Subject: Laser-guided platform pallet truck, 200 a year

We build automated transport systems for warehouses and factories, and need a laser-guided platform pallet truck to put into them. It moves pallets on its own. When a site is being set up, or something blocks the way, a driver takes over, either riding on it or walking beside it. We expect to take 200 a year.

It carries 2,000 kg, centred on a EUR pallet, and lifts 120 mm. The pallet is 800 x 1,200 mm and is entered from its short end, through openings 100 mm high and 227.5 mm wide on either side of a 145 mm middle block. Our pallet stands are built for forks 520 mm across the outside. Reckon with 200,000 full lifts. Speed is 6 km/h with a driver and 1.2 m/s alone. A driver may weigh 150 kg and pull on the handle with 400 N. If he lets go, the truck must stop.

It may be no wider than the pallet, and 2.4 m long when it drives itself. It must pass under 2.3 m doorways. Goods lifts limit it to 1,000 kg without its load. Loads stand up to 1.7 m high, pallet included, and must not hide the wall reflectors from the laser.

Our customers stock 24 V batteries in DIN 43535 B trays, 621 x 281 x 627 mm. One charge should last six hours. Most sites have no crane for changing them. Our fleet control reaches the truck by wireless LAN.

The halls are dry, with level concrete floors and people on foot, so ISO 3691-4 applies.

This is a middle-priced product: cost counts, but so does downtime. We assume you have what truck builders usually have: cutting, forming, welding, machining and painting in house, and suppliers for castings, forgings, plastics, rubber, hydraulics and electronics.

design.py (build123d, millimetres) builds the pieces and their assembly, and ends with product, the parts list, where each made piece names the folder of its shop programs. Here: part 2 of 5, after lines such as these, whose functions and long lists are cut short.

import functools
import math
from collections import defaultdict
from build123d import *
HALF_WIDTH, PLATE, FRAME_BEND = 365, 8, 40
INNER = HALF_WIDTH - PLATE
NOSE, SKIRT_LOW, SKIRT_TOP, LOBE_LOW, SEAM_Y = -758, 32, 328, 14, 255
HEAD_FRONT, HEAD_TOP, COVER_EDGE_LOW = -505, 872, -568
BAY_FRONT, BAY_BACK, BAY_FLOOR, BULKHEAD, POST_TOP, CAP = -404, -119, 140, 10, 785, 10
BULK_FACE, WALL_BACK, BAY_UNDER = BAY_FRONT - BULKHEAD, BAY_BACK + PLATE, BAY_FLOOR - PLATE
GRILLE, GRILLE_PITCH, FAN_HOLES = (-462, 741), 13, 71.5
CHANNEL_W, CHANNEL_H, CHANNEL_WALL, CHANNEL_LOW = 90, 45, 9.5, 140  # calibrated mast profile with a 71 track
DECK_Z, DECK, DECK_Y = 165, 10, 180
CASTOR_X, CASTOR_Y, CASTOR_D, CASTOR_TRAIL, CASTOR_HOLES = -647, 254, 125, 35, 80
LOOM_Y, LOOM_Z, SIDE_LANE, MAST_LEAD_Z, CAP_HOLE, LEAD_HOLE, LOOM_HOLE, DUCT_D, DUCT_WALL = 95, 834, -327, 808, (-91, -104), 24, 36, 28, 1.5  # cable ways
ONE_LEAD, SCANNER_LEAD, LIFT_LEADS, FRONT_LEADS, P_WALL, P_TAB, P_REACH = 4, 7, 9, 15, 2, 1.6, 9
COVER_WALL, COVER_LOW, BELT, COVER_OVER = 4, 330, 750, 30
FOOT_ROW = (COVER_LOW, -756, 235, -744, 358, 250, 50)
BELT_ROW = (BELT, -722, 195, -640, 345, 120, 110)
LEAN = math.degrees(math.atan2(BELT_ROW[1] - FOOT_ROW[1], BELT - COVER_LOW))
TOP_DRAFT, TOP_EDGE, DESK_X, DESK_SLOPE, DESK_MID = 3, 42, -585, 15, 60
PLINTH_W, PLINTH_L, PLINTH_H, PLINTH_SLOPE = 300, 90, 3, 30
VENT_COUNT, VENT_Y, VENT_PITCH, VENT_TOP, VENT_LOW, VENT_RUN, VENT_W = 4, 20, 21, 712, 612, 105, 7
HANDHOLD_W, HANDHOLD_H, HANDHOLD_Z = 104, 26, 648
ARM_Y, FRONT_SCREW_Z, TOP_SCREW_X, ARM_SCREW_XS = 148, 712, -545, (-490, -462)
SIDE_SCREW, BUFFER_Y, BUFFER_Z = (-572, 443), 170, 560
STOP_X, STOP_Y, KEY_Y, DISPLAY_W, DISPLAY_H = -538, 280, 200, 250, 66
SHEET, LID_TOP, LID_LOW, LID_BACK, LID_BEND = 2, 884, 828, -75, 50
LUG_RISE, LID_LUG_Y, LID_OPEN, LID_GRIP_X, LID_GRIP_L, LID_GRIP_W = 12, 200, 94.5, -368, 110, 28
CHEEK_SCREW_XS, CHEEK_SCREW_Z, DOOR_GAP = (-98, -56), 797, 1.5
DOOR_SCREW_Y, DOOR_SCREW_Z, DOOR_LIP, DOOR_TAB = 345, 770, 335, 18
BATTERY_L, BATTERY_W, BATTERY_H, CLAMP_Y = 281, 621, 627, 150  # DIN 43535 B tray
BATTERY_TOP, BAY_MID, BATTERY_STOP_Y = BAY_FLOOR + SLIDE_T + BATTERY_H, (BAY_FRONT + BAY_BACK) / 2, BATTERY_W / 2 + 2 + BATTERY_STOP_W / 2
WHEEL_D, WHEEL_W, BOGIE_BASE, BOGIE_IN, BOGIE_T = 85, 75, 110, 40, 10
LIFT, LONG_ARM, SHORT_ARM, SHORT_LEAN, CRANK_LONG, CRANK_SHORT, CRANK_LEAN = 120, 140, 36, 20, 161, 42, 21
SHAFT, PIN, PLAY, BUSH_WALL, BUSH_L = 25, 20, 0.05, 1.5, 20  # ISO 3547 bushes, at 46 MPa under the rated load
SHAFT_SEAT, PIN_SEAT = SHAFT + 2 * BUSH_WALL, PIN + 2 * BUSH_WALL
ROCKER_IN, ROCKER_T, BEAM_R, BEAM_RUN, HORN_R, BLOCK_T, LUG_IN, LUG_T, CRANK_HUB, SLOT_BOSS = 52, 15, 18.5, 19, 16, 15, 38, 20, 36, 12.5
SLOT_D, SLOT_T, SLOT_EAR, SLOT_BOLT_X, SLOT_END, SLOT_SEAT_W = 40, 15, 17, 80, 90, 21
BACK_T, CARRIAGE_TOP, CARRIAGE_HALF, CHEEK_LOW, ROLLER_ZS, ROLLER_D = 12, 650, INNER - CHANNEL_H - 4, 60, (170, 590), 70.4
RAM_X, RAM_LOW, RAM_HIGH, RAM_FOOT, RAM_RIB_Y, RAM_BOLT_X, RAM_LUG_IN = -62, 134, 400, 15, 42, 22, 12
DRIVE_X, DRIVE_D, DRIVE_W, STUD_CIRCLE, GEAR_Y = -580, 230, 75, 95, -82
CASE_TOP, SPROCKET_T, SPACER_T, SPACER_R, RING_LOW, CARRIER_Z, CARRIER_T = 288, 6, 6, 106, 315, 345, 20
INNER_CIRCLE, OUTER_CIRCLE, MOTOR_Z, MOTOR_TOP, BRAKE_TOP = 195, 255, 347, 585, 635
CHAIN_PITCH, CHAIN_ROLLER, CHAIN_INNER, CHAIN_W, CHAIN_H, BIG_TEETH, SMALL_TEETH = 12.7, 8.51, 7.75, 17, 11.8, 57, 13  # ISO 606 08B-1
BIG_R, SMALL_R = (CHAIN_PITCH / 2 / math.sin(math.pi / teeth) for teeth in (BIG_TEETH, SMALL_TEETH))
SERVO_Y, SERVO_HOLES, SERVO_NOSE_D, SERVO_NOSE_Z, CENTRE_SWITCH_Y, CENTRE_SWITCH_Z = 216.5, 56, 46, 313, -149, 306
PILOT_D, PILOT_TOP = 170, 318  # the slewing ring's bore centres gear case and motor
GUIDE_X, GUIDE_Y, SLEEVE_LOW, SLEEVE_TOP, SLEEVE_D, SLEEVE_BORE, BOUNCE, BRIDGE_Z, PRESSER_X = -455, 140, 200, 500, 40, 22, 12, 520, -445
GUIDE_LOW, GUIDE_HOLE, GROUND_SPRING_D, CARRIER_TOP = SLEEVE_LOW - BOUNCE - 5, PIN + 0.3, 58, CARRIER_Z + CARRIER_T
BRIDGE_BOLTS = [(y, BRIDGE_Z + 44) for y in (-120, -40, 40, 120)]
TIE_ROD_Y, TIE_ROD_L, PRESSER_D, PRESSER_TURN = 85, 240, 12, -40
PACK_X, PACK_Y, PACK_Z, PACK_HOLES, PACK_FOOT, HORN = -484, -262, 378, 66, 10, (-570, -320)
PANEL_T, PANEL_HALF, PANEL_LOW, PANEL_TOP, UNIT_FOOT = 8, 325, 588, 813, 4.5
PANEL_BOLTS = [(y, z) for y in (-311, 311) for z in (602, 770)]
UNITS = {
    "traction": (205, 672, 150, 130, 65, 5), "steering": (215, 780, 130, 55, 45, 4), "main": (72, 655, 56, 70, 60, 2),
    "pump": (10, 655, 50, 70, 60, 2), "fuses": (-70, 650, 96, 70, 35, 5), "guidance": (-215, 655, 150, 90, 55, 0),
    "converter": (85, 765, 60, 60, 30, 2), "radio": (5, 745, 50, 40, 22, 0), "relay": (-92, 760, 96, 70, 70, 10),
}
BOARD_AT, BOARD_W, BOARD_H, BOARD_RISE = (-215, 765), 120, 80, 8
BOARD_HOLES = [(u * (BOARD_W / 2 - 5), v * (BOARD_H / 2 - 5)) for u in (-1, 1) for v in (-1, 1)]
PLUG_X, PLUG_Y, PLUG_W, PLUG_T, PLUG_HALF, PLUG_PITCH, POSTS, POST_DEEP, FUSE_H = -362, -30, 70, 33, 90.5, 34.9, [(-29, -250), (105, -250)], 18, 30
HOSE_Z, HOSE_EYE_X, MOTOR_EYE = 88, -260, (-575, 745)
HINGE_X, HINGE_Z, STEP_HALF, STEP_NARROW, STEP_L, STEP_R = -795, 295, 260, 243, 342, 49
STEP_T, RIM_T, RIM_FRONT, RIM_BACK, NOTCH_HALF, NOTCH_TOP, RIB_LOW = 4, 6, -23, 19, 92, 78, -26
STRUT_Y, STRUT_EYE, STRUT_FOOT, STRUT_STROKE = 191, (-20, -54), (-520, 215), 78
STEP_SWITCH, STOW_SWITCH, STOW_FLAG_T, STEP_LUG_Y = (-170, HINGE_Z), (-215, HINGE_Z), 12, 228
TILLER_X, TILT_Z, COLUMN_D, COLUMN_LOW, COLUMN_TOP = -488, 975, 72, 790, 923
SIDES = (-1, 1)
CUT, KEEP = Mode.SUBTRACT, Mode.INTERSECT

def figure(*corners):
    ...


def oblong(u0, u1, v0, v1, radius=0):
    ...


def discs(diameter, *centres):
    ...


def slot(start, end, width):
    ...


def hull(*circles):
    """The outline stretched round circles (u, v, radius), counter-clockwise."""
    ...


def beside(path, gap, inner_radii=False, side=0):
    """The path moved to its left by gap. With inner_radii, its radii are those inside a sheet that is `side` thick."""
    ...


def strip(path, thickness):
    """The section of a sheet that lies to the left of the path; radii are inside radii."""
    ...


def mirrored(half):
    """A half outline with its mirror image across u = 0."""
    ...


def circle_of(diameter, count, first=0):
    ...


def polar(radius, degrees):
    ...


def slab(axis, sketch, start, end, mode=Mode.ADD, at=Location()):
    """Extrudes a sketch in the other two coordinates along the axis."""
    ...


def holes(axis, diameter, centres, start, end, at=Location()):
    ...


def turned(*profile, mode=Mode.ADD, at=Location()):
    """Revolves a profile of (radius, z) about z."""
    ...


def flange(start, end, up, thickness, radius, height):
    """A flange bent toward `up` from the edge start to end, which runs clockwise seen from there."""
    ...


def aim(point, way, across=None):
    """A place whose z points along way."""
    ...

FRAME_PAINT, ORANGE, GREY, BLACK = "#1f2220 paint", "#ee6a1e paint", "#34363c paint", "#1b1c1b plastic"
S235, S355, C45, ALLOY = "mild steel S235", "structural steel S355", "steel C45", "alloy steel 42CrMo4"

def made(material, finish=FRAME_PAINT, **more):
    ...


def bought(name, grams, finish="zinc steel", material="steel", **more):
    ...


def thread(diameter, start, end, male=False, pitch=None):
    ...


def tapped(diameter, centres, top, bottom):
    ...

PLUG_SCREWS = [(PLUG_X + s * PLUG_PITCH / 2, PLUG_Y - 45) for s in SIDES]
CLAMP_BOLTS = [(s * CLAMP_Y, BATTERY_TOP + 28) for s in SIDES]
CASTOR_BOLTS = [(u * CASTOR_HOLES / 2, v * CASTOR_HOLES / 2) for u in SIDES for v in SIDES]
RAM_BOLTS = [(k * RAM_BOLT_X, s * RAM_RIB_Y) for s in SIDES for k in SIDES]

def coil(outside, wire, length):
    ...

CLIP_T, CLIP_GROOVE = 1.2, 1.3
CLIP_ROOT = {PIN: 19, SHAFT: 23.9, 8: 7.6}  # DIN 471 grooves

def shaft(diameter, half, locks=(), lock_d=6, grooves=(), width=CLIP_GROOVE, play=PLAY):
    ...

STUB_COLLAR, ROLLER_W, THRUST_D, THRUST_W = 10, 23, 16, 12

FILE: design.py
THRUST_OUT = INNER - CHANNEL_WALL - CARRIAGE_HALF - THRUST_D / 2 - 0.1
MAST_ROLLER = "sealed combination roller 70.4 x 23 on a 25 pin, with a side-thrust roller that an eccentric sets to the channel's web"


@bought(MAST_ROLLER, 480, "steel")
def make_stub_axle():
    seat, head, half = (SHAFT + 0.05) / 2, STUB_COLLAR + ROLLER_W + 0.1, THRUST_W / 2 + 0.1
    with BuildPart() as stub:
        turned((0, -LUG_T), (seat - 1, -LUG_T), (seat, 1 - LUG_T), (seat, 0), (23, 0), (23, STUB_COLLAR), (20, STUB_COLLAR), (20, head), (23, head), (23, head + 2.5), (0, head + 2.5))
        slab("z", oblong(-half, half, -THRUST_D / 2 - 0.5, THRUST_D / 2 + 0.5), THRUST_OUT - THRUST_D / 2 - 0.5, head + 2.5, CUT)
        slab("x", discs(6, (0, THRUST_OUT)), -half, half)
    return stub.part


@bought(MAST_ROLLER, 16, "steel")
def make_thrust_roller():
    return ring(THRUST_D, 6.06, THRUST_W)


def ring(outside, bore, length, edge=1):
    r, b = outside / 2, bore / 2
    with BuildPart() as roller:
        turned((b + 0.5, 0), (r - edge, 0), (r, edge), (r, length - edge), (r - edge, length), (b + 0.5, length), (b, length - 0.5), (b, 0.5))
    return roller.part


@bought(MAST_ROLLER, 440, "steel")
def make_carriage_roller():
    return ring(ROLLER_D, 40.06, ROLLER_W, 1.5)


@made(C45, "blackened steel")
def make_slot_roller():
    return ring(SLOT_D, PIN_SEAT, SLOT_T)


def bush(bore, length):
    """The flange lies on z = 0 and the body points to -z."""
    b, r = bore / 2, bore / 2 + BUSH_WALL + 0.02
    with BuildPart() as part:
        turned((b, -length), (r - 0.4, -length), (r, 0.6 - length), (r, 0), (b + 5, 0), (b + 5, BUSH_WALL), (b, BUSH_WALL))
    return part.part


@bought("flanged plain bush ISO 3547 25 x 28 x 21.5, PTFE on bronze", 25, "bronze", "phosphor bronze")
def make_shaft_bush():
    return bush(SHAFT, BUSH_L)


@bought("flanged plain bush ISO 3547 20 x 23 x 21.5, PTFE on bronze", 20, "bronze", "phosphor bronze")
def make_long_pin_bush():
    return bush(PIN, BUSH_L)


@bought("flanged plain bush ISO 3547 20 x 23 x 16.5, PTFE on bronze", 16, "bronze", "phosphor bronze")
def make_roller_bush():
    return bush(PIN, SLOT_T)


@bought("flanged plain bush ISO 3547 20 x 23 x 11.5, PTFE on bronze", 12, "bronze", "phosphor bronze")
def make_pin_bush():
    return bush(PIN, 10)


def clip(root, outside, thickness):
    with BuildPart() as part:
        turned((root / 2, 0), (outside / 2, 0), (outside / 2, thickness), (root / 2, thickness))
        slab("z", oblong(0, outside, -1.5, 1.5), 0, thickness, CUT)
    return part.part


@bought("circlip DIN 471 25 x 1.2", 2, "blackened steel", "spring steel", flexible=True)
def make_shaft_circlip():
    return clip(CLIP_ROOT[SHAFT], 30, CLIP_T)


@bought("circlip DIN 471 20 x 1.2", 1.3, "blackened steel", "spring steel")
def make_pin_circlip():
    return clip(CLIP_ROOT[PIN], 24.2, CLIP_T)


@bought("circlip DIN 471 8 x 0.8", 0.2, "blackened steel", "spring steel", flexible=True)
def make_small_circlip():
    return clip(CLIP_ROOT[8], 10.6, 0.8)


@bought("spring pin ISO 8752 6 x 45", 6, "blackened steel", "spring steel")
def make_long_spring_pin():
    return coil(6.04, 1.2, 45)


@bought("spring pin ISO 8752 4 x 28", 2, "blackened steel", "spring steel")
def make_short_spring_pin():
    return coil(4.04, 0.8, 28)


LOAD_WHEEL = "polyurethane load wheel 85 x 75 with two sealed 6204 ball bearings and spacer, 900 kg"


@bought(LOAD_WHEEL, 1300, "#8a6a4a rubber", "polyurethane on steel")
def make_load_wheel():
    r, w = WHEEL_D / 2, WHEEL_W / 2
    with BuildPart() as wheel:
        turned((16.55, -w + 1), (23.5, -w + 1), (23.5, -w), (r, -w, 4), (r, w, 4), (23.5, w), (23.5, w - 1), (16.55, w - 1), (16.55, w - 15), (13.5, w - 15), (13.5, 15 - w), (16.55, 15 - w))
    return wheel.part


@bought(LOAD_WHEEL, 180, "steel")
def make_load_wheel_core():
    step = WHEEL_W / 2 - 14.95
    with BuildPart() as core:
        turned((PIN / 2, -BOGIE_IN), (16.5, -BOGIE_IN), (16.5, -step), (13, -step), (13, step), (16.5, step), (16.5, BOGIE_IN), (PIN / 2, BOGIE_IN))
    return core.part


LIFT_RAM = "single-acting hydraulic cylinder, bore 50, rod 35, stroke 120, 250 bar, port G1/4, with foot flange and a self-aligning rod head that floats 2 mm and 4 degrees"


@bought(LIFT_RAM, 3800, FRAME_PAINT)
def make_lift_barrel():
    port = HOSE_Z - RAM_LOW
    with BuildPart() as barrel:
        slab("z", oblong(-RAM_BOLT_X - 12, RAM_BOLT_X + 12, -RAM_RIB_Y - 10, RAM_RIB_Y + 10, 6), -RAM_FOOT, 0)
        turned((0, port - 12), (13, port - 12), (13, -RAM_FOOT), (0, -RAM_FOOT))
        slab("x", discs(18, (0, port)), -22, 0)
        turned((0, 0), (30, 0), (30, 200), (17.55, 200), (17.55, 15 + 30 + LIFT), (25, 15 + 30 + LIFT), (25, 15), (0, 15))
        holes("z", 11, RAM_BOLTS, -RAM_FOOT, 0)
    return barrel.part


@bought(LIFT_RAM, 2300, "chrome", threads=tapped(10, [(0, 0)], RAM_HIGH - RAM_LOW, RAM_HIGH - RAM_LOW - 18))
def make_lift_ram():
    top = RAM_HIGH - RAM_LOW
    with BuildPart() as ram:
        turned((0, 15), (24.95, 15), (24.95, 45), (17.5, 45), (17.5, top - 40), (24, top - 40, 3), (24, top - 12, 3), (20, top - 12), (20, top), (0, top))
        holes("z", 10, [(0, 0)], top - 18, top)
    return ram.part


# ======== Drive unit. Its pieces are drawn about the steering axis, at their heights above the floor
GUIDES, TIE_RODS = ([(GUIDE_X - DRIVE_X, s * y) for s in SIDES] for y in (GUIDE_Y, TIE_ROD_Y))
SERVO_BOLTS = [(u * SERVO_HOLES / 2, v * SERVO_HOLES / 2) for u in SIDES for v in SIDES]
RING_BOLTS, CASE_BOLTS, MOTOR_BOLTS = circle_of(OUTER_CIRCLE, 6, 30), circle_of(INNER_CIRCLE, 6), circle_of(INNER_CIRCLE, 3, 30)
BRAKE_BOLTS, ENCODER_BOLTS, WHEEL_BOLTS = circle_of(112, 3), circle_of(66, 2, 90), circle_of(STUD_CIRCLE, 5, 90)
AXLE_Z, SPROCKET_LOW = DRIVE_D / 2, CASE_TOP + SPACER_T
SPROCKET_TOP = SPROCKET_LOW + SPROCKET_T
RING_FOOT = SPROCKET_TOP + SPACER_T


def carrier_blank():
    with BuildPart() as plate:
        slab("z", figure((160, -178, 30), (160, 178, 30), (65, 190, 30), (48, 268, 25), (-60, 268, 25), (-160, 60, 150), (-160, -75, 120), (-70, -170, 120)), 0, CARRIER_T)
        holes("z", 226, [(0, 0)], 0, CARRIER_T)
        holes("z", SLEEVE_D + 0.4, GUIDES, 0, CARRIER_T)
        holes("z", 9, RING_BOLTS, 0, CARRIER_T)
        holes("z", 10, TIE_RODS, 0, CARRIER_T)
        holes("z", 12, [(PRESSER_X - DRIVE_X, 0), (0, CENTRE_SWITCH_Y)], 0, CARRIER_T)
        slab("z", slot((0, SERVO_Y - 3), (0, SERVO_Y + 3), SERVO_NOSE_D + 2), 0, CARRIER_T, CUT)
    return plate.part


@made(S235)
def make_drive_carrier():
    with BuildPart() as plate:
        add(carrier_blank())
        slab("z", [slot((u, SERVO_Y + v - 3), (u, SERVO_Y + v + 3), 9) for u, v in SERVO_BOLTS], 0, CARRIER_T, CUT)  # chain tension
    return plate.part


SEAT_DEEP = BUSH_L + 2


@made(S355)
def make_guide_sleeve():
    """Welded into the carrier; then the seats of both sleeves are reamed in one jig."""
    length = SLEEVE_TOP - SLEEVE_LOW
    with BuildPart() as sleeve:
        add(coil(SLEEVE_D, (SLEEVE_D - SLEEVE_BORE) / 2, length))
        for start in (0, length - SEAT_DEEP):
            holes("z", PIN_SEAT, [(0, 0)], start, start + SEAT_DEEP)
    return sleeve.part


GUIDE_MID, GUIDE_CLIP = (BRIDGE_Z + GUIDE_LOW) / 2, (BRIDGE_Z - GUIDE_LOW) / 2 - CLIP_GROOVE - 0.3


@made(ALLOY, "blackened steel")
def make_guide_rod():
    """Floats in lug and bridge, so that it finds the sleeves' pitch."""
    return shaft(PIN, GUIDE_CLIP + 20, grooves=(GUIDE_CLIP, -GUIDE_CLIP - CLIP_GROOVE))


CHAIN_GUARD = ((-140, 86), (-66, 240))


@made(S235)
def make_chain_guard():
    """Stands between the chain and the slot for the platform's lever."""
    with BuildPart() as guard:
        slab("y", figure((0, CARRIER_Z), (0, CASE_TOP - 2, 8), (math.dist(*CHAIN_GUARD), CASE_TOP - 2, 8), (math.dist(*CHAIN_GUARD), CARRIER_Z)), -4, 0)
    return guard.part


@made("spring steel", "blackened steel")
def make_ground_spring():
    return coil(GROUND_SPRING_D, 8, BRIDGE_Z - CARRIER_TOP)


@made(S355)
def make_spring_bridge():
    """Nuts on two tie rods draw it down onto the springs, and hold them when it is unbolted. In service they are the wheel's lower stop."""
    with BuildPart() as bridge:
        slab("y", strip([(GUIDE_X - 31, BRIDGE_Z), (BULK_FACE, BRIDGE_Z, 15), (BULK_FACE, BRIDGE_Z + 62)], PLATE), -GUIDE_Y - 30, GUIDE_Y + 30)
        holes("z", 242, [(DRIVE_X, 0)], BRIDGE_Z, BRIDGE_Z + PLATE)
        holes("z", GUIDE_HOLE, [(GUIDE_X, s * GUIDE_Y) for s in SIDES], BRIDGE_Z, BRIDGE_Z + PLATE)
        holes("z", 12, [(GUIDE_X, s * TIE_ROD_Y) for s in SIDES], BRIDGE_Z, BRIDGE_Z + PLATE)
        holes("z", 6.6, [(PRESSER_X, 0)], BRIDGE_Z, BRIDGE_Z + PLATE)
        holes("x", 11, BRIDGE_BOLTS, BULK_FACE - PLATE, BULK_FACE)
    return bridge.part


# At the relief pressure it adds 1.5 kN to the 4.4 kN of springs and drive unit: less than the 6.3 kN that this end of the empty truck weighs
PRESSER = "ground-pressure hydraulic cylinder, plunger 12, stroke 26, 250 bar, port G1/4"


@bought(PRESSER, 520, FRAME_PAINT, threads=[thread(12, (0, 0, 0), (0, 0, -15), True)])
def make_pressure_barrel():
    r, end = PRESSER_D / 2, 52 + 2 * BOUNCE
    with BuildPart() as barrel:
        turned((0, -15), (6, -15), (6, 0), (15, 0), (15, 100), (r + 0.05, 100), (r + 0.05, end), (r + 2, end), (r + 2, 40), (0, 40))
        slab("y", discs(16, (0, 28)), -22, 0)  # port
    return barrel.part


@bought(PRESSER, 100, "chrome", threads=tapped(6, [(0, 0)], BRIDGE_Z - CARRIER_TOP, BRIDGE_Z - CARRIER_TOP - 16))
def make_pressure_plunger():
    r, top = PRESSER_D / 2, BRIDGE_Z - CARRIER_TOP
    with BuildPart() as plunger:
        turned((0, 40 + BOUNCE), (r + 1.95, 40 + BOUNCE), (r + 1.95, 50 + BOUNCE), (r, 50 + BOUNCE), (r, top), (3, top), (3, top - 16), (0, top - 16))
    return plunger.part


SLEWING_RING = "four-point ball slewing bearing 170 x 280, sealed, with grease nipple"
RACE = [(111, 323), (118, 330), (111, 337)]


@bought(SLEWING_RING, 5200, "steel", threads=tapped(8, RING_BOLTS, CARRIER_Z, CARRIER_Z - 20))
def make_slewing_outer_ring():
    with BuildPart() as outer:
        turned((140, RING_LOW), (140, CARRIER_Z), (111.05, CARRIER_Z), *[(r + 0.05, z) for r, z in reversed(RACE)], (111.05, RING_LOW))
        holes("z", 8, RING_BOLTS, CARRIER_Z - 20, CARRIER_Z)
    return outer.part


@bought(SLEWING_RING, 5000, "steel", threads=tapped(8, MOTOR_BOLTS, MOTOR_Z, MOTOR_Z - 20))
def make_slewing_inner_ring():
    with BuildPart() as inner:
        turned((PILOT_D / 2, RING_FOOT), (SPACER_R, RING_FOOT), (SPACER_R, RING_LOW - 2), (111, RING_LOW - 2), *RACE, (111, MOTOR_Z), (PILOT_D / 2, MOTOR_Z))
        holes("z", 9, CASE_BOLTS, RING_FOOT, MOTOR_Z)
        holes("z", 15, CASE_BOLTS, MOTOR_Z - 10, MOTOR_Z)
        holes("z", 8, MOTOR_BOLTS, MOTOR_Z - 20, MOTOR_Z)
    return inner.part


def sprocket(teeth, radius):
    """Roller seats on the pitch circle, with straight flanks out to the tips."""
    seat, edges = CHAIN_ROLLER / 2 + 0.1, []
    at = lambda k, u, v: Vector(u, v).rotate(Axis.Z, 360 * k / teeth)
    u, v = polar(seat, 120)
    tip = (radius + 3.2, v + 1.4 + 20 / teeth / 2)
    for k in range(teeth):
        edges += [Edge.make_line(at(k, tip[0], -tip[1]), at(k, radius + u, -v)), Edge.make_three_point_arc(at(k, radius + u, -v), at(k, radius - seat, 0), at(k, radius + u, v)),
                  Edge.make_line(at(k, radius + u, v), at(k, *tip)), Edge.make_line(at(k, *tip), at(k + 1, tip[0], -tip[1]))]
    return Face(Wire(edges))


@made(C45, "blackened steel")
def make_steering_sprocket():
    with BuildPart() as wheel:
        slab("z", sprocket(BIG_TEETH, BIG_R), 0, SPROCKET_T)
        holes("z", PILOT_D + 0.3, [(0, 0)], 0, SPROCKET_T)
        holes("z", 9, CASE_BOLTS, 0, SPROCKET_T)
    return wheel.part


@made(S235, "zinc steel")
def make_sprocket_spacer():
    """One on each side of the sprocket gives the chain's pins and connecting link their room."""
    with BuildPart() as spacer:
        slab("z", discs(2 * SPACER_R), 0, SPACER_T)
        holes("z", PILOT_D + 0.3, [(0, 0)], 0, SPACER_T)
        holes("z", 9, CASE_BOLTS, 0, SPACER_T)
    return spacer.part


@bought("sprocket 08B-1, 13 teeth, bore 20 with keyway and set screw", 220, "blackened steel", threads=[thread(6, (-19, 0, 20), (-10, 0, 20))])
def make_servo_sprocket():
    with BuildPart() as wheel:
        slab("z", sprocket(SMALL_TEETH, SMALL_R), 0, SPROCKET_T)
        turned((0, SPROCKET_T), (17, SPROCKET_T), (17, 12), (19, 12), (19, 28), (0, 28))
        holes("z", 20, [(0, 0)], 0, 28)
        slab("z", oblong(0, 12.8, -3, 3), 0, 28, CUT)
        holes("x", 6, [(0, 20)], -19, 0)
    return wheel.part


@bought("roller chain ISO 606 08B-1, 72 links", 600, "blackened steel")
def make_steering_chain():
    loop = lambda out: hull((0, 0, BIG_R + out), (0, SERVO_Y, SMALL_R + out))
    middle = SPROCKET_T - CHAIN_INNER / 2  # its upper link plates lie on the teeth
    pins, plates = ([middle + s * width / 2 for s in SIDES] for width in (CHAIN_W, CHAIN_INNER))
    with BuildPart() as chain:
        slab("z", loop(CHAIN_H / 2), *pins)
        slab("z", loop(-CHAIN_H / 2), *pins, CUT)
        slab("z", loop(4), *plates, CUT)  # the teeth run between the link plates
    return chain.part


SERVO = "steering servo gearmotor 24 V 300 W, planetary 40:1, taper roller output bearings for 4 kN, with two-channel absolute encoder"


@bought(SERVO, 5200, "#2a2d30 paint", threads=tapped(8, SERVO_BOLTS, CARRIER_TOP, CARRIER_TOP + 16))
def make_steering_servo():
    with BuildPart() as servo:
        slab("z", oblong(-40, 40, -40, 40, 8), CARRIER_TOP, CARRIER_TOP + 22)
        turned((0, CARRIER_TOP + 22), (38, CARRIER_TOP + 22), (38, 450), (41, 450), (41, 558, 3), (30, 558), (30, 584, 3), (0, 584))
        slab("z", oblong(-58, -30, -18, 18, 3), 512, 552)
        slab("z", discs(SERVO_NOSE_D), SERVO_NOSE_Z, CARRIER_TOP)  # the bearing nose reaches down to the sprocket
        turned((0, SERVO_NOSE_Z), (10.05, SERVO_NOSE_Z), (10.05, 385), (25, 385), (25, 400), (0, 400), mode=CUT)
        holes("z", 8, SERVO_BOLTS, CARRIER_TOP, CARRIER_TOP + 16)
    return servo.part


@bought(SERVO, 450, "steel")
def make_servo_shaft():
    with BuildPart() as output:
        turned((0, SPROCKET_TOP - 28), (9.99, SPROCKET_TOP - 28), (9.99, 385.05), (24.95, 385.05), (24.95, 399.95), (0, 399.95))
        slab("z", oblong(0, 12.5, -2.99, 2.99), SPROCKET_TOP - 26, SPROCKET_TOP - 2)  # key DIN 6885 6 x 6
    return output.part


GEARBOX = "helical and spiral-bevel wheel gearbox 18:1 in oil, with taper roller bearings and lip seal"
ON_AXLE = aim((0, 0, AXLE_Z), (0, 1, 0), (1, 0, 0))


@bought(GEARBOX, 21000, "#4a5055 paint", "cast iron", threads=tapped(8, CASE_BOLTS, CASE_TOP, CASE_TOP - 19))
def make_gear_case():
    pilot = PILOT_D / 2 - 0.02
    with BuildPart() as case:
        slab("z", hull((0, 0, 110), (0, GEAR_Y, 74)), 240, CASE_TOP - 5)
        turned((0, CASE_TOP - 5), (SPACER_R, CASE_TOP - 5), (SPACER_R, CASE_TOP), (pilot, CASE_TOP), (pilot, PILOT_TOP - 1), (pilot - 1, PILOT_TOP), (0, PILOT_TOP))
        slab("z", discs(20, (0, CENTRE_SWITCH_Y + 4)), CASE_TOP - 5, CENTRE_SWITCH_Z - 2)  # target of the centre switch
        slab("y", hull((0, AXLE_Z, 78), (0, 215, 48)), -120, -44)
        turned((0, 244), (22, 244), (22, 274), (15.05, 274), (15.05, PILOT_TOP), (0, PILOT_TOP), mode=CUT)
        turned((0, 150), (17, 150), (17, 182), (12.55, 182), (12.55, 245.95), (67, 245.95), (67, 266.05), (0, 266.05), mode=CUT, at=Pos(0, GEAR_Y))
        turned((0, -114), (20.05, -114), (20.05, -104), (70, -104), (70, -54.45), (25.05, -54.45), (25.05, -44), (0, -44), mode=CUT, at=ON_AXLE)
        holes("z", 8, CASE_BOLTS, CASE_TOP - 19, CASE_TOP)
    return case.part


@bought(GEARBOX, 400, "steel")
def make_input_pinion():
    with BuildPart() as pinion:
        turned((0, 244.05), (17, 244.05), (17, 273.95), (15, 273.95), (15, 335), (10.5, 335), (10.02, 334.5), (10.02, 305), (0, 305))
        slab("z", oblong(0, 12.8, -3, 3), 305, 335, CUT)
    return pinion.part


@bought(GEARBOX, 2300, "steel")
def make_layshaft():
    with BuildPart() as layshaft:
        turned((0, 156), (11, 156), (15, 178), (12.5, 178), (12.5, 246), (64.5, 246), (64.5, 266), (0, 266))
    return layshaft.part


@bought(GEARBOX, 3400, "steel", threads=[thread(12, (u, v, -28), (u, v, -43)) for u, v in WHEEL_BOLTS])
def make_wheel_hub():
    with BuildPart() as hub:
        turned((0, -113.95), (20, -113.95), (20, -70), (41, -70), (64, -66), (64, -54.5), (25, -54.5), (25, -43), (60, -43), (60, -28), (29.98, -28), (29.98, -14), (0, -14))
        holes("z", 12, WHEEL_BOLTS, -43, -28)
    return hub.part


@bought("polyurethane drive wheel 230 x 75 on an iron centre, five holes on a 95 circle", 8500, "#8a6a4a rubber", "polyurethane on iron")
def make_drive_wheel():
    r, w = DRIVE_D / 2, DRIVE_W / 2
    with BuildPart() as wheel:
        turned((30, -28), (80, -28), (86, -w), (r, -w, 6), (r, w, 6), (86, w), (80, -12, 6), (30, -12))
        holes("z", 13, WHEEL_BOLTS, -28, -12)
    return wheel.part


MOTOR, ROTOR_TOP = "separately excited traction motor 24 V 2 kW 2500 rpm", BRAKE_TOP + 45

@bought(MOTOR, 18000, "#2a2d30 paint", threads=tapped(6, BRAKE_BOLTS, MOTOR_TOP, MOTOR_TOP - 14))
def make_traction_stator():
    pilot = PILOT_D / 2 - 0.02
    with BuildPart() as stator:
        turned((10.05, MOTOR_Z - 6), (pilot - 1, MOTOR_Z - 6), (pilot, MOTOR_Z - 5), (pilot, MOTOR_Z), (108, MOTOR_Z), (108, MOTOR_Z + 12), (85, MOTOR_Z + 12), (85, MOTOR_TOP, 6), (10.05, MOTOR_TOP),
               (10.05, MOTOR_TOP - 25), (72, MOTOR_TOP - 25), (72, 520), (53, 520), (53, 400), (72, 400), (72, MOTOR_Z + 20), (10.05, MOTOR_Z + 20))
        slab("z", oblong(-104, -78, -35, 35, 4), 535, 580)  # terminal box
        holes("z", 9, MOTOR_BOLTS, MOTOR_Z, MOTOR_Z + 12)
        holes("z", 6, BRAKE_BOLTS, MOTOR_TOP - 14, MOTOR_TOP)
    return stator.part


@bought(MOTOR, 8000, "copper")
def make_traction_rotor():
    low, high = MOTOR_Z + 20.05, MOTOR_TOP - 25.05
    with BuildPart() as rotor:
        turned((0, 306), (9, 306), (10, 307), (10, low), (15, low), (15, 385), (52, 395), (52, 520), (35, 525), (35, 550), (15, 550), (15, high), (10, high), (10, ROTOR_TOP - 1), (9, ROTOR_TOP), (0, ROTOR_TOP))
        for start in (309, MOTOR_TOP + 2):
            slab("z", oblong(0, 12.5, -2.99, 2.99), start, start + 22)  # keys DIN 6885 6 x 6, for pinion and brake
    return rotor.part


BRAKE, DISC_ZS = "spring-applied brake 24 V 30 W 20 Nm with keyed hub and hand release", (MOTOR_TOP + 7, MOTOR_TOP + 13)


@bought(BRAKE, 2750, threads=tapped(4, ENCODER_BOLTS, BRAKE_TOP, BRAKE_TOP - 10))
def make_brake():
    with BuildPart() as brake:
        turned((18.05, MOTOR_TOP), (65, MOTOR_TOP), (65, MOTOR_TOP + 6), (50, MOTOR_TOP + 6), (50, MOTOR_TOP + 14), (65, MOTOR_TOP + 14), (65, BRAKE_TOP), (18.05, BRAKE_TOP))
        holes("z", 92, [(0, 0)], DISC_ZS[0] - 0.05, DISC_ZS[1] + 0.05)
        slab("z", discs(12, *BRAKE_BOLTS), MOTOR_TOP + 6, MOTOR_TOP + 14)
        holes("z", 6.6, BRAKE_BOLTS, MOTOR_TOP, BRAKE_TOP)
        holes("z", 4, ENCODER_BOLTS, BRAKE_TOP - 10, BRAKE_TOP)
    return brake.part


@bought(BRAKE, 250, "steel")
def make_brake_disc():
    with BuildPart() as disc:
        slab("z", discs(36), MOTOR_TOP + 1, MOTOR_TOP + 25)
        slab("z", discs(90), *DISC_ZS)
        holes("z", PIN + 0.04, [(0, 0)], MOTOR_TOP, BRAKE_TOP)
        slab("z", oblong(0, 12.8, -3, 3), MOTOR_TOP, BRAKE_TOP, CUT)
    return disc.part


ENCODER, HUB_SCREW_Z = "hollow-shaft safety encoder 24 V, two separate outputs, 1024 lines", BRAKE_TOP + 37


@bought(ENCODER, 160, BLACK, "plastic")
def make_traction_encoder():
    with BuildPart() as encoder:
        turned((14.05, BRAKE_TOP), (39, BRAKE_TOP), (39, BRAKE_TOP + 4), (28, BRAKE_TOP + 4), (28, BRAKE_TOP + 30, 3), (14.05, BRAKE_TOP + 30))
        holes("z", 44, [(0, 0)], BRAKE_TOP + 11.95, BRAKE_TOP + 15.05)
        holes("z", 4.5, ENCODER_BOLTS, BRAKE_TOP, BRAKE_TOP + 4)
    return encoder.part


@bought(ENCODER, 60, "steel", threads=[thread(6, (-18, 0, HUB_SCREW_Z), (-10, 0, HUB_SCREW_Z))])
def make_encoder_hub():
    with BuildPart() as hub:
        slab("z", discs(28), BRAKE_TOP + 2, HUB_SCREW_Z)
        slab("z", discs(42), BRAKE_TOP + 12, BRAKE_TOP + 15)  # code disc
        slab("z", discs(36), HUB_SCREW_Z - 6, HUB_SCREW_Z + 6)
        holes("z", PIN + 0.04, [(0, 0)], BRAKE_TOP, ROTOR_TOP)
        holes("x", 6, [(0, HUB_SCREW_Z)], -18, 0)
    return hub.part


CASTOR = "swivel castor 125 x 50, polyurethane, four-hole plate, 500 kg"


@bought(CASTOR, 1000)
def make_castor_plate():
    with BuildPart() as plate:
        slab("z", oblong(-52, 52, -52, 52, 10), DECK_Z - 10, DECK_Z)
        turned((0, 129), (18, 129), (18, 132.95), (10, 132.95), (10, 143), (40, 143), (40, DECK_Z - 10), (0, DECK_Z - 10))
        holes("z", 11, CASTOR_BOLTS, DECK_Z - 10, DECK_Z)
    return plate.part


@bought(CASTOR, 1400)
def make_castor_fork():
    axle = (-CASTOR_TRAIL, CASTOR_D / 2)
    with BuildPart() as fork:
        turned((10.05, 133), (44, 133), (44, 142.95), (10.05, 142.95))
        for s in SIDES:
            slab("y", figure((26, 136), (-34, 136), (-56, 42, 16), (-18, 42, 16)), s * 28, s * 34)
            slab("y", discs(80, axle), s * 25.05, s * 28)  # side disc
            slab("y", figure(*[(axle[0] + u, axle[1] + v) for u, v in circle_of(21, 6)]), s * 34, s * 42)
        slab("y", discs(19.9, axle), -28, 28)
    return fork.part


@bought(CASTOR, 1500, "#8a6a4a rubber", "polyurethane on iron")
def make_castor_wheel():
    with BuildPart() as wheel:
        turned((10, -25), (CASTOR_D / 2, -25, 5), (CASTOR_D / 2, 25, 5), (10, 25))
    return wheel.part


# The rated load needs 118 bar with friction; the relief valve opens at 110 % of that
@bought("hydraulic power pack 24 V 2 kW: gear pump, 1 l tank, check valve, relief valve set to 130 bar, sieve, lowering valve, flow control", 10500, "#2a2d30 paint")
def make_power_pack():
    back = BULK_FACE - PACK_X
    with BuildPart() as pack:
        turned((0, -172), (54, -172, 14), (54, -22), (0, -22))  # tank
        slab("z", oblong(-60, back - PACK_FOOT, -55, 55, 12), -22, 22)  # valve block
        turned((0, 22), (57, 22), (57, 180, 8), (25, 180), (25, 190, 4), (0, 190))  # motor
        slab("x", oblong(-PACK_HOLES - 12, PACK_HOLES + 12, -26, 26, 5), back - PACK_FOOT, back)
        slab("x", oblong(-40, -4, -18, 18, 4), -108, -60)  # lowering valve
        slab("x", discs(20, (28, 0)), -82, -60)  # pressure port G1/4
        slab("y", discs(18, (-20, 12)), 50, 61)  # port for the ground-pressure cylinder
        slab("x", discs(26, (0, -60)), -88, -50)
        turned((0, -73), (15, -73), (15, -32, 3), (0, -32), at=Pos(-84, 0))  # filler
        slab("x", discs(14, (-15, 155), (15, 155)), -72, -50)  # terminals
        holes("x", 11, [(s * PACK_HOLES, 0) for s in SIDES], back - PACK_FOOT, back)
    return pack.part


# ======== Electrics. A panel unit stands on z = 0, with a foot above and below, or one at each side if it is 100 wide or more
def unit_screws(key):
    return [(0, s * (UNITS[key][3] / 2 + 7)) for s in SIDES] if UNITS[key][2] < 100 else [(s * (UNITS[key][2] / 2 + 7), 0) for s in SIDES]


def panel_unit(key, fins=0):
    _, _, width, height, depth, studs = UNITS[key]
    with BuildPart() as unit:
        slab("z", oblong(-width / 2, width / 2, -height / 2, height / 2, 4), 0, depth - 10)
        slab("z", slot(*unit_screws(key), 14), 0, UNIT_FOOT)
        holes("z", 5.5, unit_screws(key), 0, UNIT_FOOT)
        if studs:
            slab("z", discs(min(12, width // studs - 2), *[(width * ((k + 0.5) / studs - 0.5), height / 2 - 12) for k in range(studs)]), depth - 10, depth)
        slab("z", oblong(-width / 4, width / 4, 4 - height / 2, 16 - height / 2, 1), depth - 10, depth - 2)  # keyed socket
        if fins:
            slab("z", [oblong(u - 1.5, u + 1.5, 22 - height / 2, height / 2 - 24) for u in [width * ((k + 0.5) / fins - 0.5) for k in range(fins)]], depth - 10, depth)
    return unit.part


@bought("traction controller 24 V 300 A, CAN, with key input, pre-charge, enable input, brake and contactor outputs", 1900, "aluminium", "aluminium")
def make_traction_controller():
    return panel_unit("traction", fins=12)


@bought("steering controller 24 V 50 A, CAN, with key input and pre-charge", 600, "aluminium", "aluminium")
def make_steering_controller():
    return panel_unit("steering")


@bought("main contactor 24 V 400 A with mirror contact", 640, BLACK, "plastic")
def make_main_contactor():
    return panel_unit("main")


@bought("pump contactor 24 V 150 A", 520, BLACK, "plastic")
def make_pump_contactor():
    return panel_unit("pump")


@bought("fuse block with two bars: 10 A on the first, 250 A, 150 A and 30 A on the second", 320, "#8c2a1e plastic", "plastic")
def make_fuse_block():
    return panel_unit("fuses")


@bought("laser guidance controller 24 V 12 W, CAN and Ethernet", 900, "#3a5a8c paint", "aluminium")
def make_guidance_controller():
    return panel_unit("guidance", fins=10)


@bought("isolated converter 24 V to 24 V 150 W", 280, "aluminium", "aluminium")
def make_converter():
    return panel_unit("converter")


@bought("wireless LAN client 24 V 3 W with antenna", 110, "#c8c8c0 plastic", "plastic")
def make_radio():
    return panel_unit("radio")


@bought("safety controller 24 V, PL e, CANopen with its 120 ohm terminator switched in, with two-channel inputs, speed, ramp and angle monitor, field selection and three pairs of force-guided contacts 6 A, each switched on its own", 520, "#e8c81e plastic", "plastic")
def make_safety_relay():
    return panel_unit("relay")


UNIT_SCREWS = [(UNITS[key][0] - u, UNITS[key][1] + v) for key in UNITS for u, v in unit_screws(key)]
BOARD_SCREWS = [(BOARD_AT[0] - u, BOARD_AT[1] + v) for u, v in BOARD_HOLES]


@made("aluminium 5052-H32", "aluminium")
def make_electrical_panel():
    with BuildPart() as panel:
        slab("x", figure(*mirrored([(PANEL_HALF, PANEL_LOW, 6), (PANEL_HALF, PANEL_TOP - 32, 6), (PANEL_HALF - 28, PANEL_TOP, 6), (42, PANEL_TOP, 6), (42, COLUMN_LOW - 3, 6)])), -PANEL_T, 0)
        holes("x", 9, PANEL_BOLTS, -PANEL_T, 0)
        holes("x", 5, UNIT_SCREWS, -PANEL_T, 0)
        holes("x", 3, BOARD_SCREWS, -PANEL_T, 0)
    return panel.part


@made("FR4", "green")
def make_signal_board():
    with BuildPart() as board:
        slab("z", oblong(-BOARD_W / 2, BOARD_W / 2, -BOARD_H / 2, BOARD_H / 2), 0, 1.6)
        holes("z", 3.2, BOARD_HOLES, 0, 1.6)
    return board.part


@bought("hexagon spacer M3 x 8, male and female", 2, "brass", "brass", threads=[thread(3, (0, 0, 0), (0, 0, -4.5), True), thread(3, (0, 0, BOARD_RISE), (0, 0, 2))])
def make_board_spacer():
    with BuildPart() as spacer:
        slab("z", figure(*circle_of(6.3, 6)), 0, BOARD_RISE)
        slab("z", discs(3), -4.5, 0)
        holes("z", 3, [(0, 0)], 2, BOARD_RISE)
    return spacer.part


SWITCH_L = 75


SWITCH_THREAD = [thread(12, (0, 0, 0), (0, 0, SWITCH_L - 8), True, 1)]


def barrel_sensor():
    with BuildPart() as sensor:
        turned((0, 0), (6, 0), (6, SWITCH_L - 8), (5, SWITCH_L - 8), (5, SWITCH_L), (0, SWITCH_L))
    return sensor.part


@bought("inductive proximity switch M12 x 1, 24 V, with plug", 35, "nickel", "brass", threads=SWITCH_THREAD)
def make_proximity_switch():
    return barrel_sensor()


@bought("diffuse photocell M12 x 1, 24 V, range 300 mm, with background suppression and test input", 35, "nickel", "brass", threads=SWITCH_THREAD)
def make_fork_photocell():
    return barrel_sensor()


@bought("disc horn 24 V 1.5 A with M6 stud", 190, BLACK, threads=[thread(6, (0, 0, 0), (0, 0, -9), True)])
def make_horn():
    with BuildPart() as horn:
        turned((0, -9), (3, -9), (3, 0), (18, 0), (18, 16), (30, 20), (30, 28, 3), (0, 32))
    return horn.part


FAN_SCREWS = [(s * FAN_HOLES / 2, -s * FAN_HOLES / 2) for s in SIDES]


@bought("fan 80 x 25 with finger guard, 24 V 2 W", 90, BLACK, "plastic")
def make_fan():
    with BuildPart() as fan:
        slab("y", oblong(-40, 40, -40, 40, 4), 0, 25)
        holes("y", 76, [(0, 0)], 0, 25)
        slab("y", discs(32), 2, 25)
        for diameter in (66, 48):  # finger guard
            slab("y", discs(diameter), 23, 25)
            holes("y", diameter - 4, [(0, 0)], 23, 25)
        slab("y", [slot((0, 0), polar(38, 45 + 90 * k), 3) for k in range(4)], 22, 25)
        holes("y", 4.5, FAN_SCREWS, 0, 25)
    return fan.part


TRAY_SCREWS = [(x - BAY_MID, y) for x, y in PLUG_SCREWS]


@bought("lead-acid traction battery 24 V 375 Ah, 12 cells in a steel tray with plug bracket, DIN 43535 B", 300000, "#2c2e30 paint", "lead and steel",
        threads=tapped(6, TRAY_SCREWS, BATTERY_H, BATTERY_H - 12) + tapped(10, POSTS[:1], BATTERY_H - POST_DEEP, BATTERY_H - POST_DEEP - 15))
def make_battery():
    cells = [(u * 67, (v - 2.5) * 100) for u in SIDES for v in range(6)]
    with BuildPart() as battery:
        slab("z", oblong(-BATTERY_L / 2, BATTERY_L / 2, -BATTERY_W / 2, BATTERY_W / 2, 6), 0, BATTERY_H)
        slab("z", oblong(6 - BATTERY_L / 2, BATTERY_L / 2 - 6, 6 - BATTERY_W / 2, BATTERY_W / 2 - 6), BATTERY_H - 35, BATTERY_H, CUT)
        slab("z", discs(34, *cells), BATTERY_H - 35, BATTERY_H - 12)  # filler caps
        slab("z", [slot((u + s * 38, v), (u + s * 38, v + 100), 18) for s in SIDES for k, (u, v) in enumerate(cells) if k % 6 < 5 and k % 2 == (s > 0)], BATTERY_H - 35, BATTERY_H - 18)
        slab("z", [*discs(22, *POSTS), slot((POSTS[0][0], 284), (POSTS[1][0], 284), 18)], BATTERY_H - 35, BATTERY_H - POST_DEEP)
        slab("z", oblong(3 - BATTERY_L / 2, TRAY_SCREWS[1][0] + 10, TRAY_SCREWS[0][1] - 12, TRAY_SCREWS[0][1] + 12), BATTERY_H - 12, BATTERY_H)  # plug bracket
        holes("z", 6, TRAY_SCREWS, BATTERY_H - 15, BATTERY_H)
        holes("z", 10, POSTS[:1], BATTERY_H - POST_DEEP - 15, BATTERY_H)
    return battery.part


@bought("battery terminal fuse 300 A 58 V with M10 stud", 90, "#8c2a1e plastic", "plastic", threads=[thread(10, (0, 0, 0), (0, 0, -13), True)])
def make_battery_fuse():
    with BuildPart() as fuse:
        slab("z", discs(10), -13, 0)
        slab("z", hexagon(22), 0, 8)
        turned((0, 8), (11, 8), (11, FUSE_H, 2), (0, FUSE_H))
    return fuse.part


CLAMP_T = 10


@made(S235, "zinc steel")
def make_battery_clamp():
    """Stands on the tray's rim; its slot takes up the tray's height."""
    bolt = CLAMP_BOLTS[0][1] - BATTERY_TOP
    with BuildPart() as clamp:
        slab("x", oblong(-25, 25, 0, bolt + 20, 3), -CLAMP_T, 0)
        slab("x", slot((0, bolt - 3), (0, bolt + 3), 10), -CLAMP_T, 0, CUT)
    return clamp.part


def grommet(hole):
    r = hole / 2 + 0.3
    with BuildPart() as part:
        turned((r - 2, -9.5), (r - 0.6, -9.5), (r, -8.5), (r, 0), (r + 2, 0), (r + 2, 2, 1), (r - 2, 2, 1))
    return part.part


@bought("push-in rubber grommet for a 24 hole", 3, "black rubber", "rubber")
def make_lead_grommet():
    return grommet(LEAD_HOLE)


@bought("push-in rubber grommet for a 36 hole", 4, "black rubber", "rubber")
def make_loom_grommet():
    return grommet(LOOM_HOLE)


def p_clip(bundle):
    """Its screw stands on the origin, and the leads run along y."""
    rise, reach = bundle / 2 + P_WALL, bundle / 2 + P_REACH
    with BuildPart() as part:
        slab("y", figure((-6, 0), (reach + rise, 0, rise), (reach + rise, 2 * rise, rise), (reach - rise, 2 * rise, rise), (reach - rise, P_TAB), (-6, P_TAB)), -6, 6)
        holes("y", bundle, [(reach, rise)], -6, 6)
        holes("z", 5.3, [(0, 0)], 0, P_TAB)
    return part.part


@bought("rubber-lined P-clip DIN 3016 4 x 12", 4)
def make_lead_clip():
    return p_clip(ONE_LEAD)


@bought("rubber-lined P-clip DIN 3016 7 x 12", 5)
def make_scanner_lead_clip():
    return p_clip(SCANNER_LEAD)


@bought("rubber-lined P-clip DIN 3016 9 x 12", 6)
def make_lift_loom_clip():
    return p_clip(LIFT_LEADS)


@bought("rubber-lined P-clip DIN 3016 15 x 12", 8)
def make_front_loom_clip():
    return p_clip(FRONT_LEADS)


@bought("two-pole battery plug and socket SB350, 350 A, 500 A for short times", 850, "#b8281e plastic", "plastic")
def make_battery_plug():
    with BuildPart() as plug:
        slab("z", oblong(-PLUG_W / 2, PLUG_W / 2, -PLUG_HALF, PLUG_HALF, 4), 0, PLUG_T)
        holes("z", 6.6, [(x - PLUG_X, y - PLUG_Y) for x, y in PLUG_SCREWS], 0, PLUG_T)
    return plug.part


# ======== Covers
def row_at(z):
    share = (z - COVER_LOW) / (BELT - COVER_LOW)
    return [low + (high - low) * share for low, high in zip(FOOT_ROW, BELT_ROW)]


def flank(row, x):
    corner_x, corner_y = row[3:5]
    return corner_y + (HALF_WIDTH - corner_y) * (x - corner_x) / (HEAD_FRONT - corner_x)


def cover_plan(row, inset, back):
    """The plan of the drive compartment: a flat front, a facet and a tapered side, blended by two radii."""
    _, front, flat, corner_x, corner_y, front_r, corner_r = row
    half = [(back, flank(row, back)), (corner_x, corner_y, corner_r), (front, flat, front_r)]
    return figure(*beside([*half, *[(c[0], -c[1], *c[2:]) for c in reversed(half)]], inset))


def cover_body(inset):
    """Ruled between two plans beyond the cover's edges; the front is a true plane."""
    plans = [Pos(0, 0, z) * cover_plan(row_at(z), inset, HEAD_FRONT + COVER_OVER) for z in (COVER_LOW - COVER_OVER, BELT + COVER_OVER)]
    walls = [Face(Wire.make_polygon([a @ 0, a @ 1, b @ 1, b @ 0])) if abs(a.center().Y) < 1 else Face.make_surface_from_curves(a, b) for a, b in zip(*(plan.edges() for plan in plans))]
    return Solid(Shell([*plans, *walls])).fix()


def on_front(y, z, out=0):
    """A place on the cover's leaning front, with z pointing outward."""
    return Pos(row_at(z)[1], y, z) * Rot(0, LEAN, 0) * aim((-out, 0, 0), (-1, 0, 0), (0, -1, 0))


def on_side(side):
    x, z = SIDE_SCREW
    return aim((x, side * (flank(row_at(z), x) + 1.05), z), (0, side, 0))


COVER_TRIM = [(NOSE - 10, COVER_LOW), (COVER_EDGE_LOW - 1.7, COVER_LOW, 32), (HEAD_FRONT - 2, BELT), (NOSE - 10, BELT)]
VENTS = [((s * (VENT_Y + k * VENT_PITCH), VENT_TOP), (s * (VENT_Y + k * VENT_PITCH + VENT_RUN), VENT_LOW)) for s in SIDES for k in range(VENT_COUNT)]
HANDHOLD = oblong(-HANDHOLD_W / 2, HANDHOLD_W / 2, HANDHOLD_Z - HANDHOLD_H / 2, HANDHOLD_Z + HANDHOLD_H / 2, 4)
COVER_HOLES = [place for s in SIDES for place in (on_front(s * ARM_Y, FRONT_SCREW_Z), on_front(s * BUFFER_Y, BUFFER_Z), on_side(s))]


@made("ABS", "#ee6a1e plastic")
def make_front_cover():
    with BuildPart() as cover:
        add(cover_body(0))
        slab("y", figure(*COVER_TRIM), -HALF_WIDTH - 10, HALF_WIDTH + 10, KEEP)
        add(cover_body(COVER_WALL), mode=CUT)
        slab("x", [slot(*vent, VENT_W) for vent in VENTS], NOSE, -650, CUT)
        slab("x", HANDHOLD, NOSE, -650, CUT)
        for place in COVER_HOLES:
            holes("z", 6.6, [(0, 0)], -COVER_WALL - 2, 1, place)
    return cover.part


def top_body(inset, back, low):
    """The plan drawn up with draft, under a flat top that slopes down to the front as a desk, with a round edge."""
    lean = math.tan(math.radians(TOP_DRAFT))
    drop = (DESK_X - NOSE) * math.tan(math.radians(DESK_SLOPE))
    roof = beside([(back + 20, HEAD_TOP), (DESK_X, HEAD_TOP, 100), (NOSE, HEAD_TOP - drop)], inset)
    with BuildPart() as body:
        plan = Pos(0, 0, low) * cover_plan(BELT_ROW, inset + (low - BELT) * lean, back)
        extrude(plan, amount=HEAD_TOP + 5 - low, dir=(0, 0, 1), taper=TOP_DRAFT)
        slab("y", figure(*roof, (NOSE, low), (back + 20, low)), -HALF_WIDTH - 40, HALF_WIDTH + 40, KEEP)
        crown = [face for face in body.faces() if face.normal_at().Z > 0.9]
        rim = [edge for face in crown for edge in face.edges() if abs(edge.center().Y) > 1 or edge.center().X < DESK_X - 60]
        fillet([edge for edge in rim if edge.center().X < back - 10], TOP_EDGE - inset)
        shrink = inset * math.tan(math.radians(PLINTH_SLOPE / 2))
        plinth = oblong(shrink - PLINTH_L / 2, PLINTH_L / 2 - shrink, shrink - PLINTH_W / 2, PLINTH_W / 2 - shrink, 20 - shrink)
        extrude(ON_SLOPE * Pos(0, 0, -inset) * plinth, amount=PLINTH_H, dir=Plane(ON_SLOPE).z_dir, taper=90 - PLINTH_SLOPE)  # raised seat of the display
    return body.part


ON_SLOPE = Pos(DESK_X, 0, HEAD_TOP) * Rot(0, -DESK_SLOPE, 0) * Pos(-DESK_MID, 0, 0)
ON_DESK = ON_SLOPE * Pos(0, 0, PLINTH_H)
DISPLAY_SCREWS = [(0, s * (DISPLAY_W / 2 - 7)) for s in SIDES]
DISPLAY_WINDOW = (DISPLAY_H / 2 - 8, DISPLAY_W / 2 - 18)
COLUMN_NOTCH, STOP_HOLE, BUTTON_YS = COLUMN_D + 28, 22.5, (-STOP_Y, KEY_Y, STOP_Y)


@made("ABS", BLACK)
def make_top_cover():
    with BuildPart() as cover:
        add(top_body(0, HEAD_FRONT + 30, BELT))
        add(top_body(COVER_WALL, HEAD_FRONT + 30, BELT - 5), mode=CUT)
        slab("z", oblong(NOSE, HEAD_FRONT - 2, -HALF_WIDTH - 10, HALF_WIDTH + 10), BELT + 1, HEAD_TOP, KEEP)
        holes("z", COLUMN_NOTCH, [(TILLER_X, 0)], BELT, HEAD_TOP)
        holes("z", STOP_HOLE, [(STOP_X, y) for y in BUTTON_YS], BELT, HEAD_TOP)
        holes("z", 6.6, [(TOP_SCREW_X, s * ARM_Y) for s in SIDES], BELT, HEAD_TOP)
        slab("z", oblong(-DISPLAY_WINDOW[0], DISPLAY_WINDOW[0], -DISPLAY_WINDOW[1], DISPLAY_WINDOW[1], 4), -COVER_WALL - 1, 1, CUT, ON_DESK)
        holes("z", 4.5, DISPLAY_SCREWS, -COVER_WALL - 1, 1, ON_DESK)
    return cover.part


ARM_REACH, COVER_ARM_T = 20, 6  # from the cover arm's web to its screws


@made(S235)
def make_cover_arm():
    bend = COVER_ARM_T
    top = HEAD_TOP - PLATE - 2 * bend
    nose = [(on_front(0, FRONT_SCREW_Z + dz, -COVER_WALL - 2 * bend)).position for dz in (-16, 16)]
    back, front = ARM_SCREW_XS[1] + 12, TOP_SCREW_X - 12
    with BuildPart() as arm:
        slab("y", figure((back, top), (front, top), (front, top - 8), (nose[1].X + 12, nose[1].Z), (nose[1].X, nose[1].Z), (nose[0].X, nose[0].Z),
                         (nose[0].X + 30, nose[0].Z - 2, 20), (front + 20, top - 42, 40), (back, top - 34, 8)), -COVER_ARM_T, 0)
        flange((back, 0, top), (front, 0, top), (0, 1, 0), COVER_ARM_T, bend, ARM_REACH + 12)
        flange(nose[1], nose[0], (0, 1, 0), COVER_ARM_T, bend, ARM_REACH + 12)
        holes("z", 6, [(x, ARM_REACH) for x in (*ARM_SCREW_XS, TOP_SCREW_X)], top, top + 2 * bend)
        holes("z", 6, [(0, 0)], -COVER_WALL - COVER_ARM_T - 1, 0, on_front(ARM_REACH, FRONT_SCREW_Z))
    return arm.part


@bought("nylon spacer 6.4 x 18 x 4", 1, BLACK, "nylon")
def make_cover_spacer():
    return coil(18, 5.8, PLATE - COVER_WALL)


@bought("self-adhesive rubber washer 6.4 x 11 x 0.8", 0.1, "black rubber", "rubber")
def make_cover_pad():  # fills the wedge between the flat tab and the cover's flank
    return coil(11, 2.3, 0.8)


BUFFER_L = 42


@bought("rubber buffer 25 x 42 with M6 stud", 25, "black rubber", "rubber", threads=[thread(6, (0, 0, 0), (0, 0, -12), True)])
def make_platform_buffer():
    with BuildPart() as buffer:
        turned((0, -12), (3, -12), (3, 0), (12.5, 0), (10, BUFFER_L, 6), (0, BUFFER_L))
    return buffer.part


@bought("operator panel 24 V 3 W with display and keys, CAN", 420, "#6f7a72 plastic", "plastic", threads=tapped(4, DISPLAY_SCREWS, 0, 6.5))
def make_display():
    with BuildPart() as display:
        slab("z", oblong(-DISPLAY_H / 2, DISPLAY_H / 2, -DISPLAY_W / 2, DISPLAY_W / 2, 10), 0, 8)
        chamfer(display.edges().group_by(Axis.Z)[-1], 2)
        slab("z", oblong(0.5 - DISPLAY_WINDOW[0], DISPLAY_WINDOW[0] - 0.5, 0.5 - DISPLAY_WINDOW[1], DISPLAY_WINDOW[1] - 0.5, 4), -24, 0)
        slab("z", oblong(-2, 24, -60, 50, 2), 6.5, 8, CUT)
        slab("z", [oblong(-24, -9, y, y + 16, 2) for y in range(-90, 50, 22)], 8, 9.5)
        slab("z", discs(24, (0, 88)), 8, 13)
        holes("z", 4, DISPLAY_SCREWS, 0, 6.5)
    return display.part


@bought("emergency stop button 22 mm, two break contacts, 24 V", 45, "#d8342a plastic", "plastic", threads=[thread(22, (0, 0, 0), (0, 0, -14), True, 1)])
def make_stop_button():
    with BuildPart() as button:
        turned((0, -42), (10, -42), (10, -14), (11, -14), (11, 0), (14, 0), (14, 4), (10, 4), (10, 10), (16, 10), (16, 19, 4), (0, 21))
    return button.part


KEY_SWITCH, KEY_TURN = "key switch 22 mm, off, manual and automatic, three contacts 24 V 10 A", 45


@bought(KEY_SWITCH, 50, BLACK, "plastic", threads=[thread(22, (0, 0, 0), (0, 0, -14), True, 1)])
def make_key_switch():
    with BuildPart() as switch:
        turned((0, -42), (10, -42), (10, -14), (11, -14), (11, 0), (14, 0), (14, 5, 2), (6.05, 5), (6.05, -24), (0, -24))
        slab("z", figure((0, 0), *[polar(9, k * (KEY_TURN + 10)) for k in (-1, -0.5, 0.5, 1)]), -12.05, -5.95, CUT)
    return switch.part


@bought(KEY_SWITCH, 20, BLACK, "steel")
def make_key_barrel():  # with its key
    with BuildPart() as barrel:
        slab("z", discs(12), -23.95, 6)
        slab("z", figure((0, 0), polar(8, -10), polar(8, 10)), -12, -6)
        slab("x", oblong(-10, 10, 6, 24, 6), -2.5, 2.5)
    return barrel.part


@bought("ring nut M22 x 1 for a panel switch", 4, BLACK, "plastic", threads=[thread(22, (0, 0, 0), (0, 0, 6), False, 1)])
def make_button_nut():
    return coil(28, 3, 6)


@made("steel DC01", ORANGE)
def make_battery_lid():
    with BuildPart() as lid:
        slab("x", strip(mirrored([(HALF_WIDTH, LID_LOW), (HALF_WIDTH, LID_TOP, LID_BEND)]), SHEET), BAY_FRONT + 2, LID_BACK)
        slab("y", figure((BAY_FRONT, LID_LOW), (LID_BACK, LID_LOW, 8), (LID_BACK, LID_TOP), (BAY_FRONT, LID_TOP)), -HALF_WIDTH, HALF_WIDTH, KEEP)
        reach = (LID_GRIP_L - LID_GRIP_W) / 2
        slab("z", slot((LID_GRIP_X, -reach), (LID_GRIP_X, reach), LID_GRIP_W), LID_TOP - SHEET, LID_TOP, CUT)  # hand slot behind the tiller
    return lid.part


@bought("disc spring DIN 2093 A 16 x 8.2 x 0.9, 1 kN as fitted", 1, "blackened steel", "spring steel")
def make_disc_spring():
    return coil(16, 3.9, 1)


@made("steel DC01", ORANGE)
def make_hinge_cover():
    half, top = INNER + 3, LID_LOW - 2
    with BuildPart() as cover:
        slab("x", strip(mirrored([(half, POST_TOP + 1), (half, top, SHEET)]), SHEET), BAY_BACK, 0)
        slab("y", figure((BAY_BACK, POST_TOP + 1), (-24, POST_TOP + 1), (LID_BACK, top - 6), (LID_BACK, top), (WALL_BACK + 1, top), (WALL_BACK + 1, top - 6), (BAY_BACK, top - 6)), -half, half, KEEP)
        holes("y", 5.5, [(x, CHEEK_SCREW_Z) for x in CHEEK_SCREW_XS], -half, half)
    return cover.part


@made("steel DC01", "#3f4746 paint")
def make_battery_door():
    """Its tabs stand in the floor and two screws under the lid hold its top, so it comes off with the battery in place."""
    half, low, tab = (BAY_BACK - BAY_FRONT) / 2 - DOOR_GAP, BAY_FLOOR + 3, DOOR_LIP + DOOR_TAB
    side = figure((DOOR_LIP, BAY_UNDER, 2), (tab, BAY_UNDER, 2), (tab, low), (HALF_WIDTH, low), (HALF_WIDTH, LID_LOW), (DOOR_SCREW_Y, LID_LOW), (DOOR_SCREW_Y, DOOR_SCREW_Z + 12, 3), (DOOR_LIP, DOOR_SCREW_Z + 12, 3))
    with BuildPart() as door:
        slab("z", strip(mirrored([(half, DOOR_LIP), (half, HALF_WIDTH, 3)]), SHEET), BAY_UNDER, LID_LOW)
        slab("x", side, -half, half, KEEP)
        holes("x", 8.3, [(DOOR_SCREW_Y, DOOR_SCREW_Z)], -half, half)
    return door.part


# ======== Platform, drawn about its hinge and folded up
STEP_TAIL, STEP_KNEE = NOSE - HINGE_X, 50


def step_edge(low, radius, inset=0):
    return mirrored([(STEP_HALF - inset, low), (STEP_HALF - inset, STEP_KNEE, radius), (STEP_NARROW - inset, STEP_L - inset, radius)])


def step_notch(low, grow=0, radius=6):
    return [(-NOTCH_HALF - grow, low), (-NOTCH_HALF - grow, NOTCH_TOP + grow, radius), (NOTCH_HALF + grow, NOTCH_TOP + grow, radius), (NOTCH_HALF + grow, low)]


@made(S235, GREY)
def make_platform_floor():
    with BuildPart() as floor:
        slab("x", figure(*step_edge(RIB_LOW, STEP_R + RIM_T), *step_notch(RIB_LOW)), RIM_BACK, RIM_BACK + STEP_T)
        slab("x", oblong(STOW_SWITCH[0] - 15, STEP_SWITCH[0] + 15, RIB_LOW, RIB_LOW + RIM_T), RIM_BACK, RIM_BACK + STEP_T, CUT)  # passes the switches unseen
    return floor.part


@made(S355, GREY)
def make_platform_rim():
    with BuildPart() as rim:
        slab("x", strip(step_edge(-STEP_TAIL, STEP_R), RIM_T), RIM_FRONT, RIM_BACK)
        slab("y", figure((RIM_FRONT, -STEP_TAIL), (RIM_BACK, -STEP_TAIL, 22), (RIM_BACK, STEP_L), (RIM_FRONT, STEP_L)), -STEP_HALF, STEP_HALF, KEEP)
        holes("y", PIN, [(0, 0)], -STEP_HALF, STEP_HALF)
    return rim.part


@made(S235, GREY)
def make_platform_frame():
    with BuildPart() as frame:
        slab("x", strip(step_notch(RIB_LOW), RIM_T), RIM_FRONT + 4, RIM_BACK)
    return frame.part


@made(S235, GREY)
def make_platform_rib():
    with BuildPart() as rib:
        slab("z", oblong(RIM_FRONT + 8, RIM_BACK, NOTCH_HALF + RIM_T, STEP_HALF - RIM_T), -RIM_T / 2, RIM_T / 2)
    return rib.part


@made(S235, GREY)
def make_platform_lever():
    u, v = STRUT_EYE
    with BuildPart() as lever:
        slab("y", figure((RIM_FRONT + 8, RIB_LOW), (u - 4, RIB_LOW), (u - 12, v - 10, 9), (u + 12, v - 10, 9), (12, RIB_LOW)), -4, 4)
        holes("y", 6, [STRUT_EYE], -4, 4)
    return lever.part
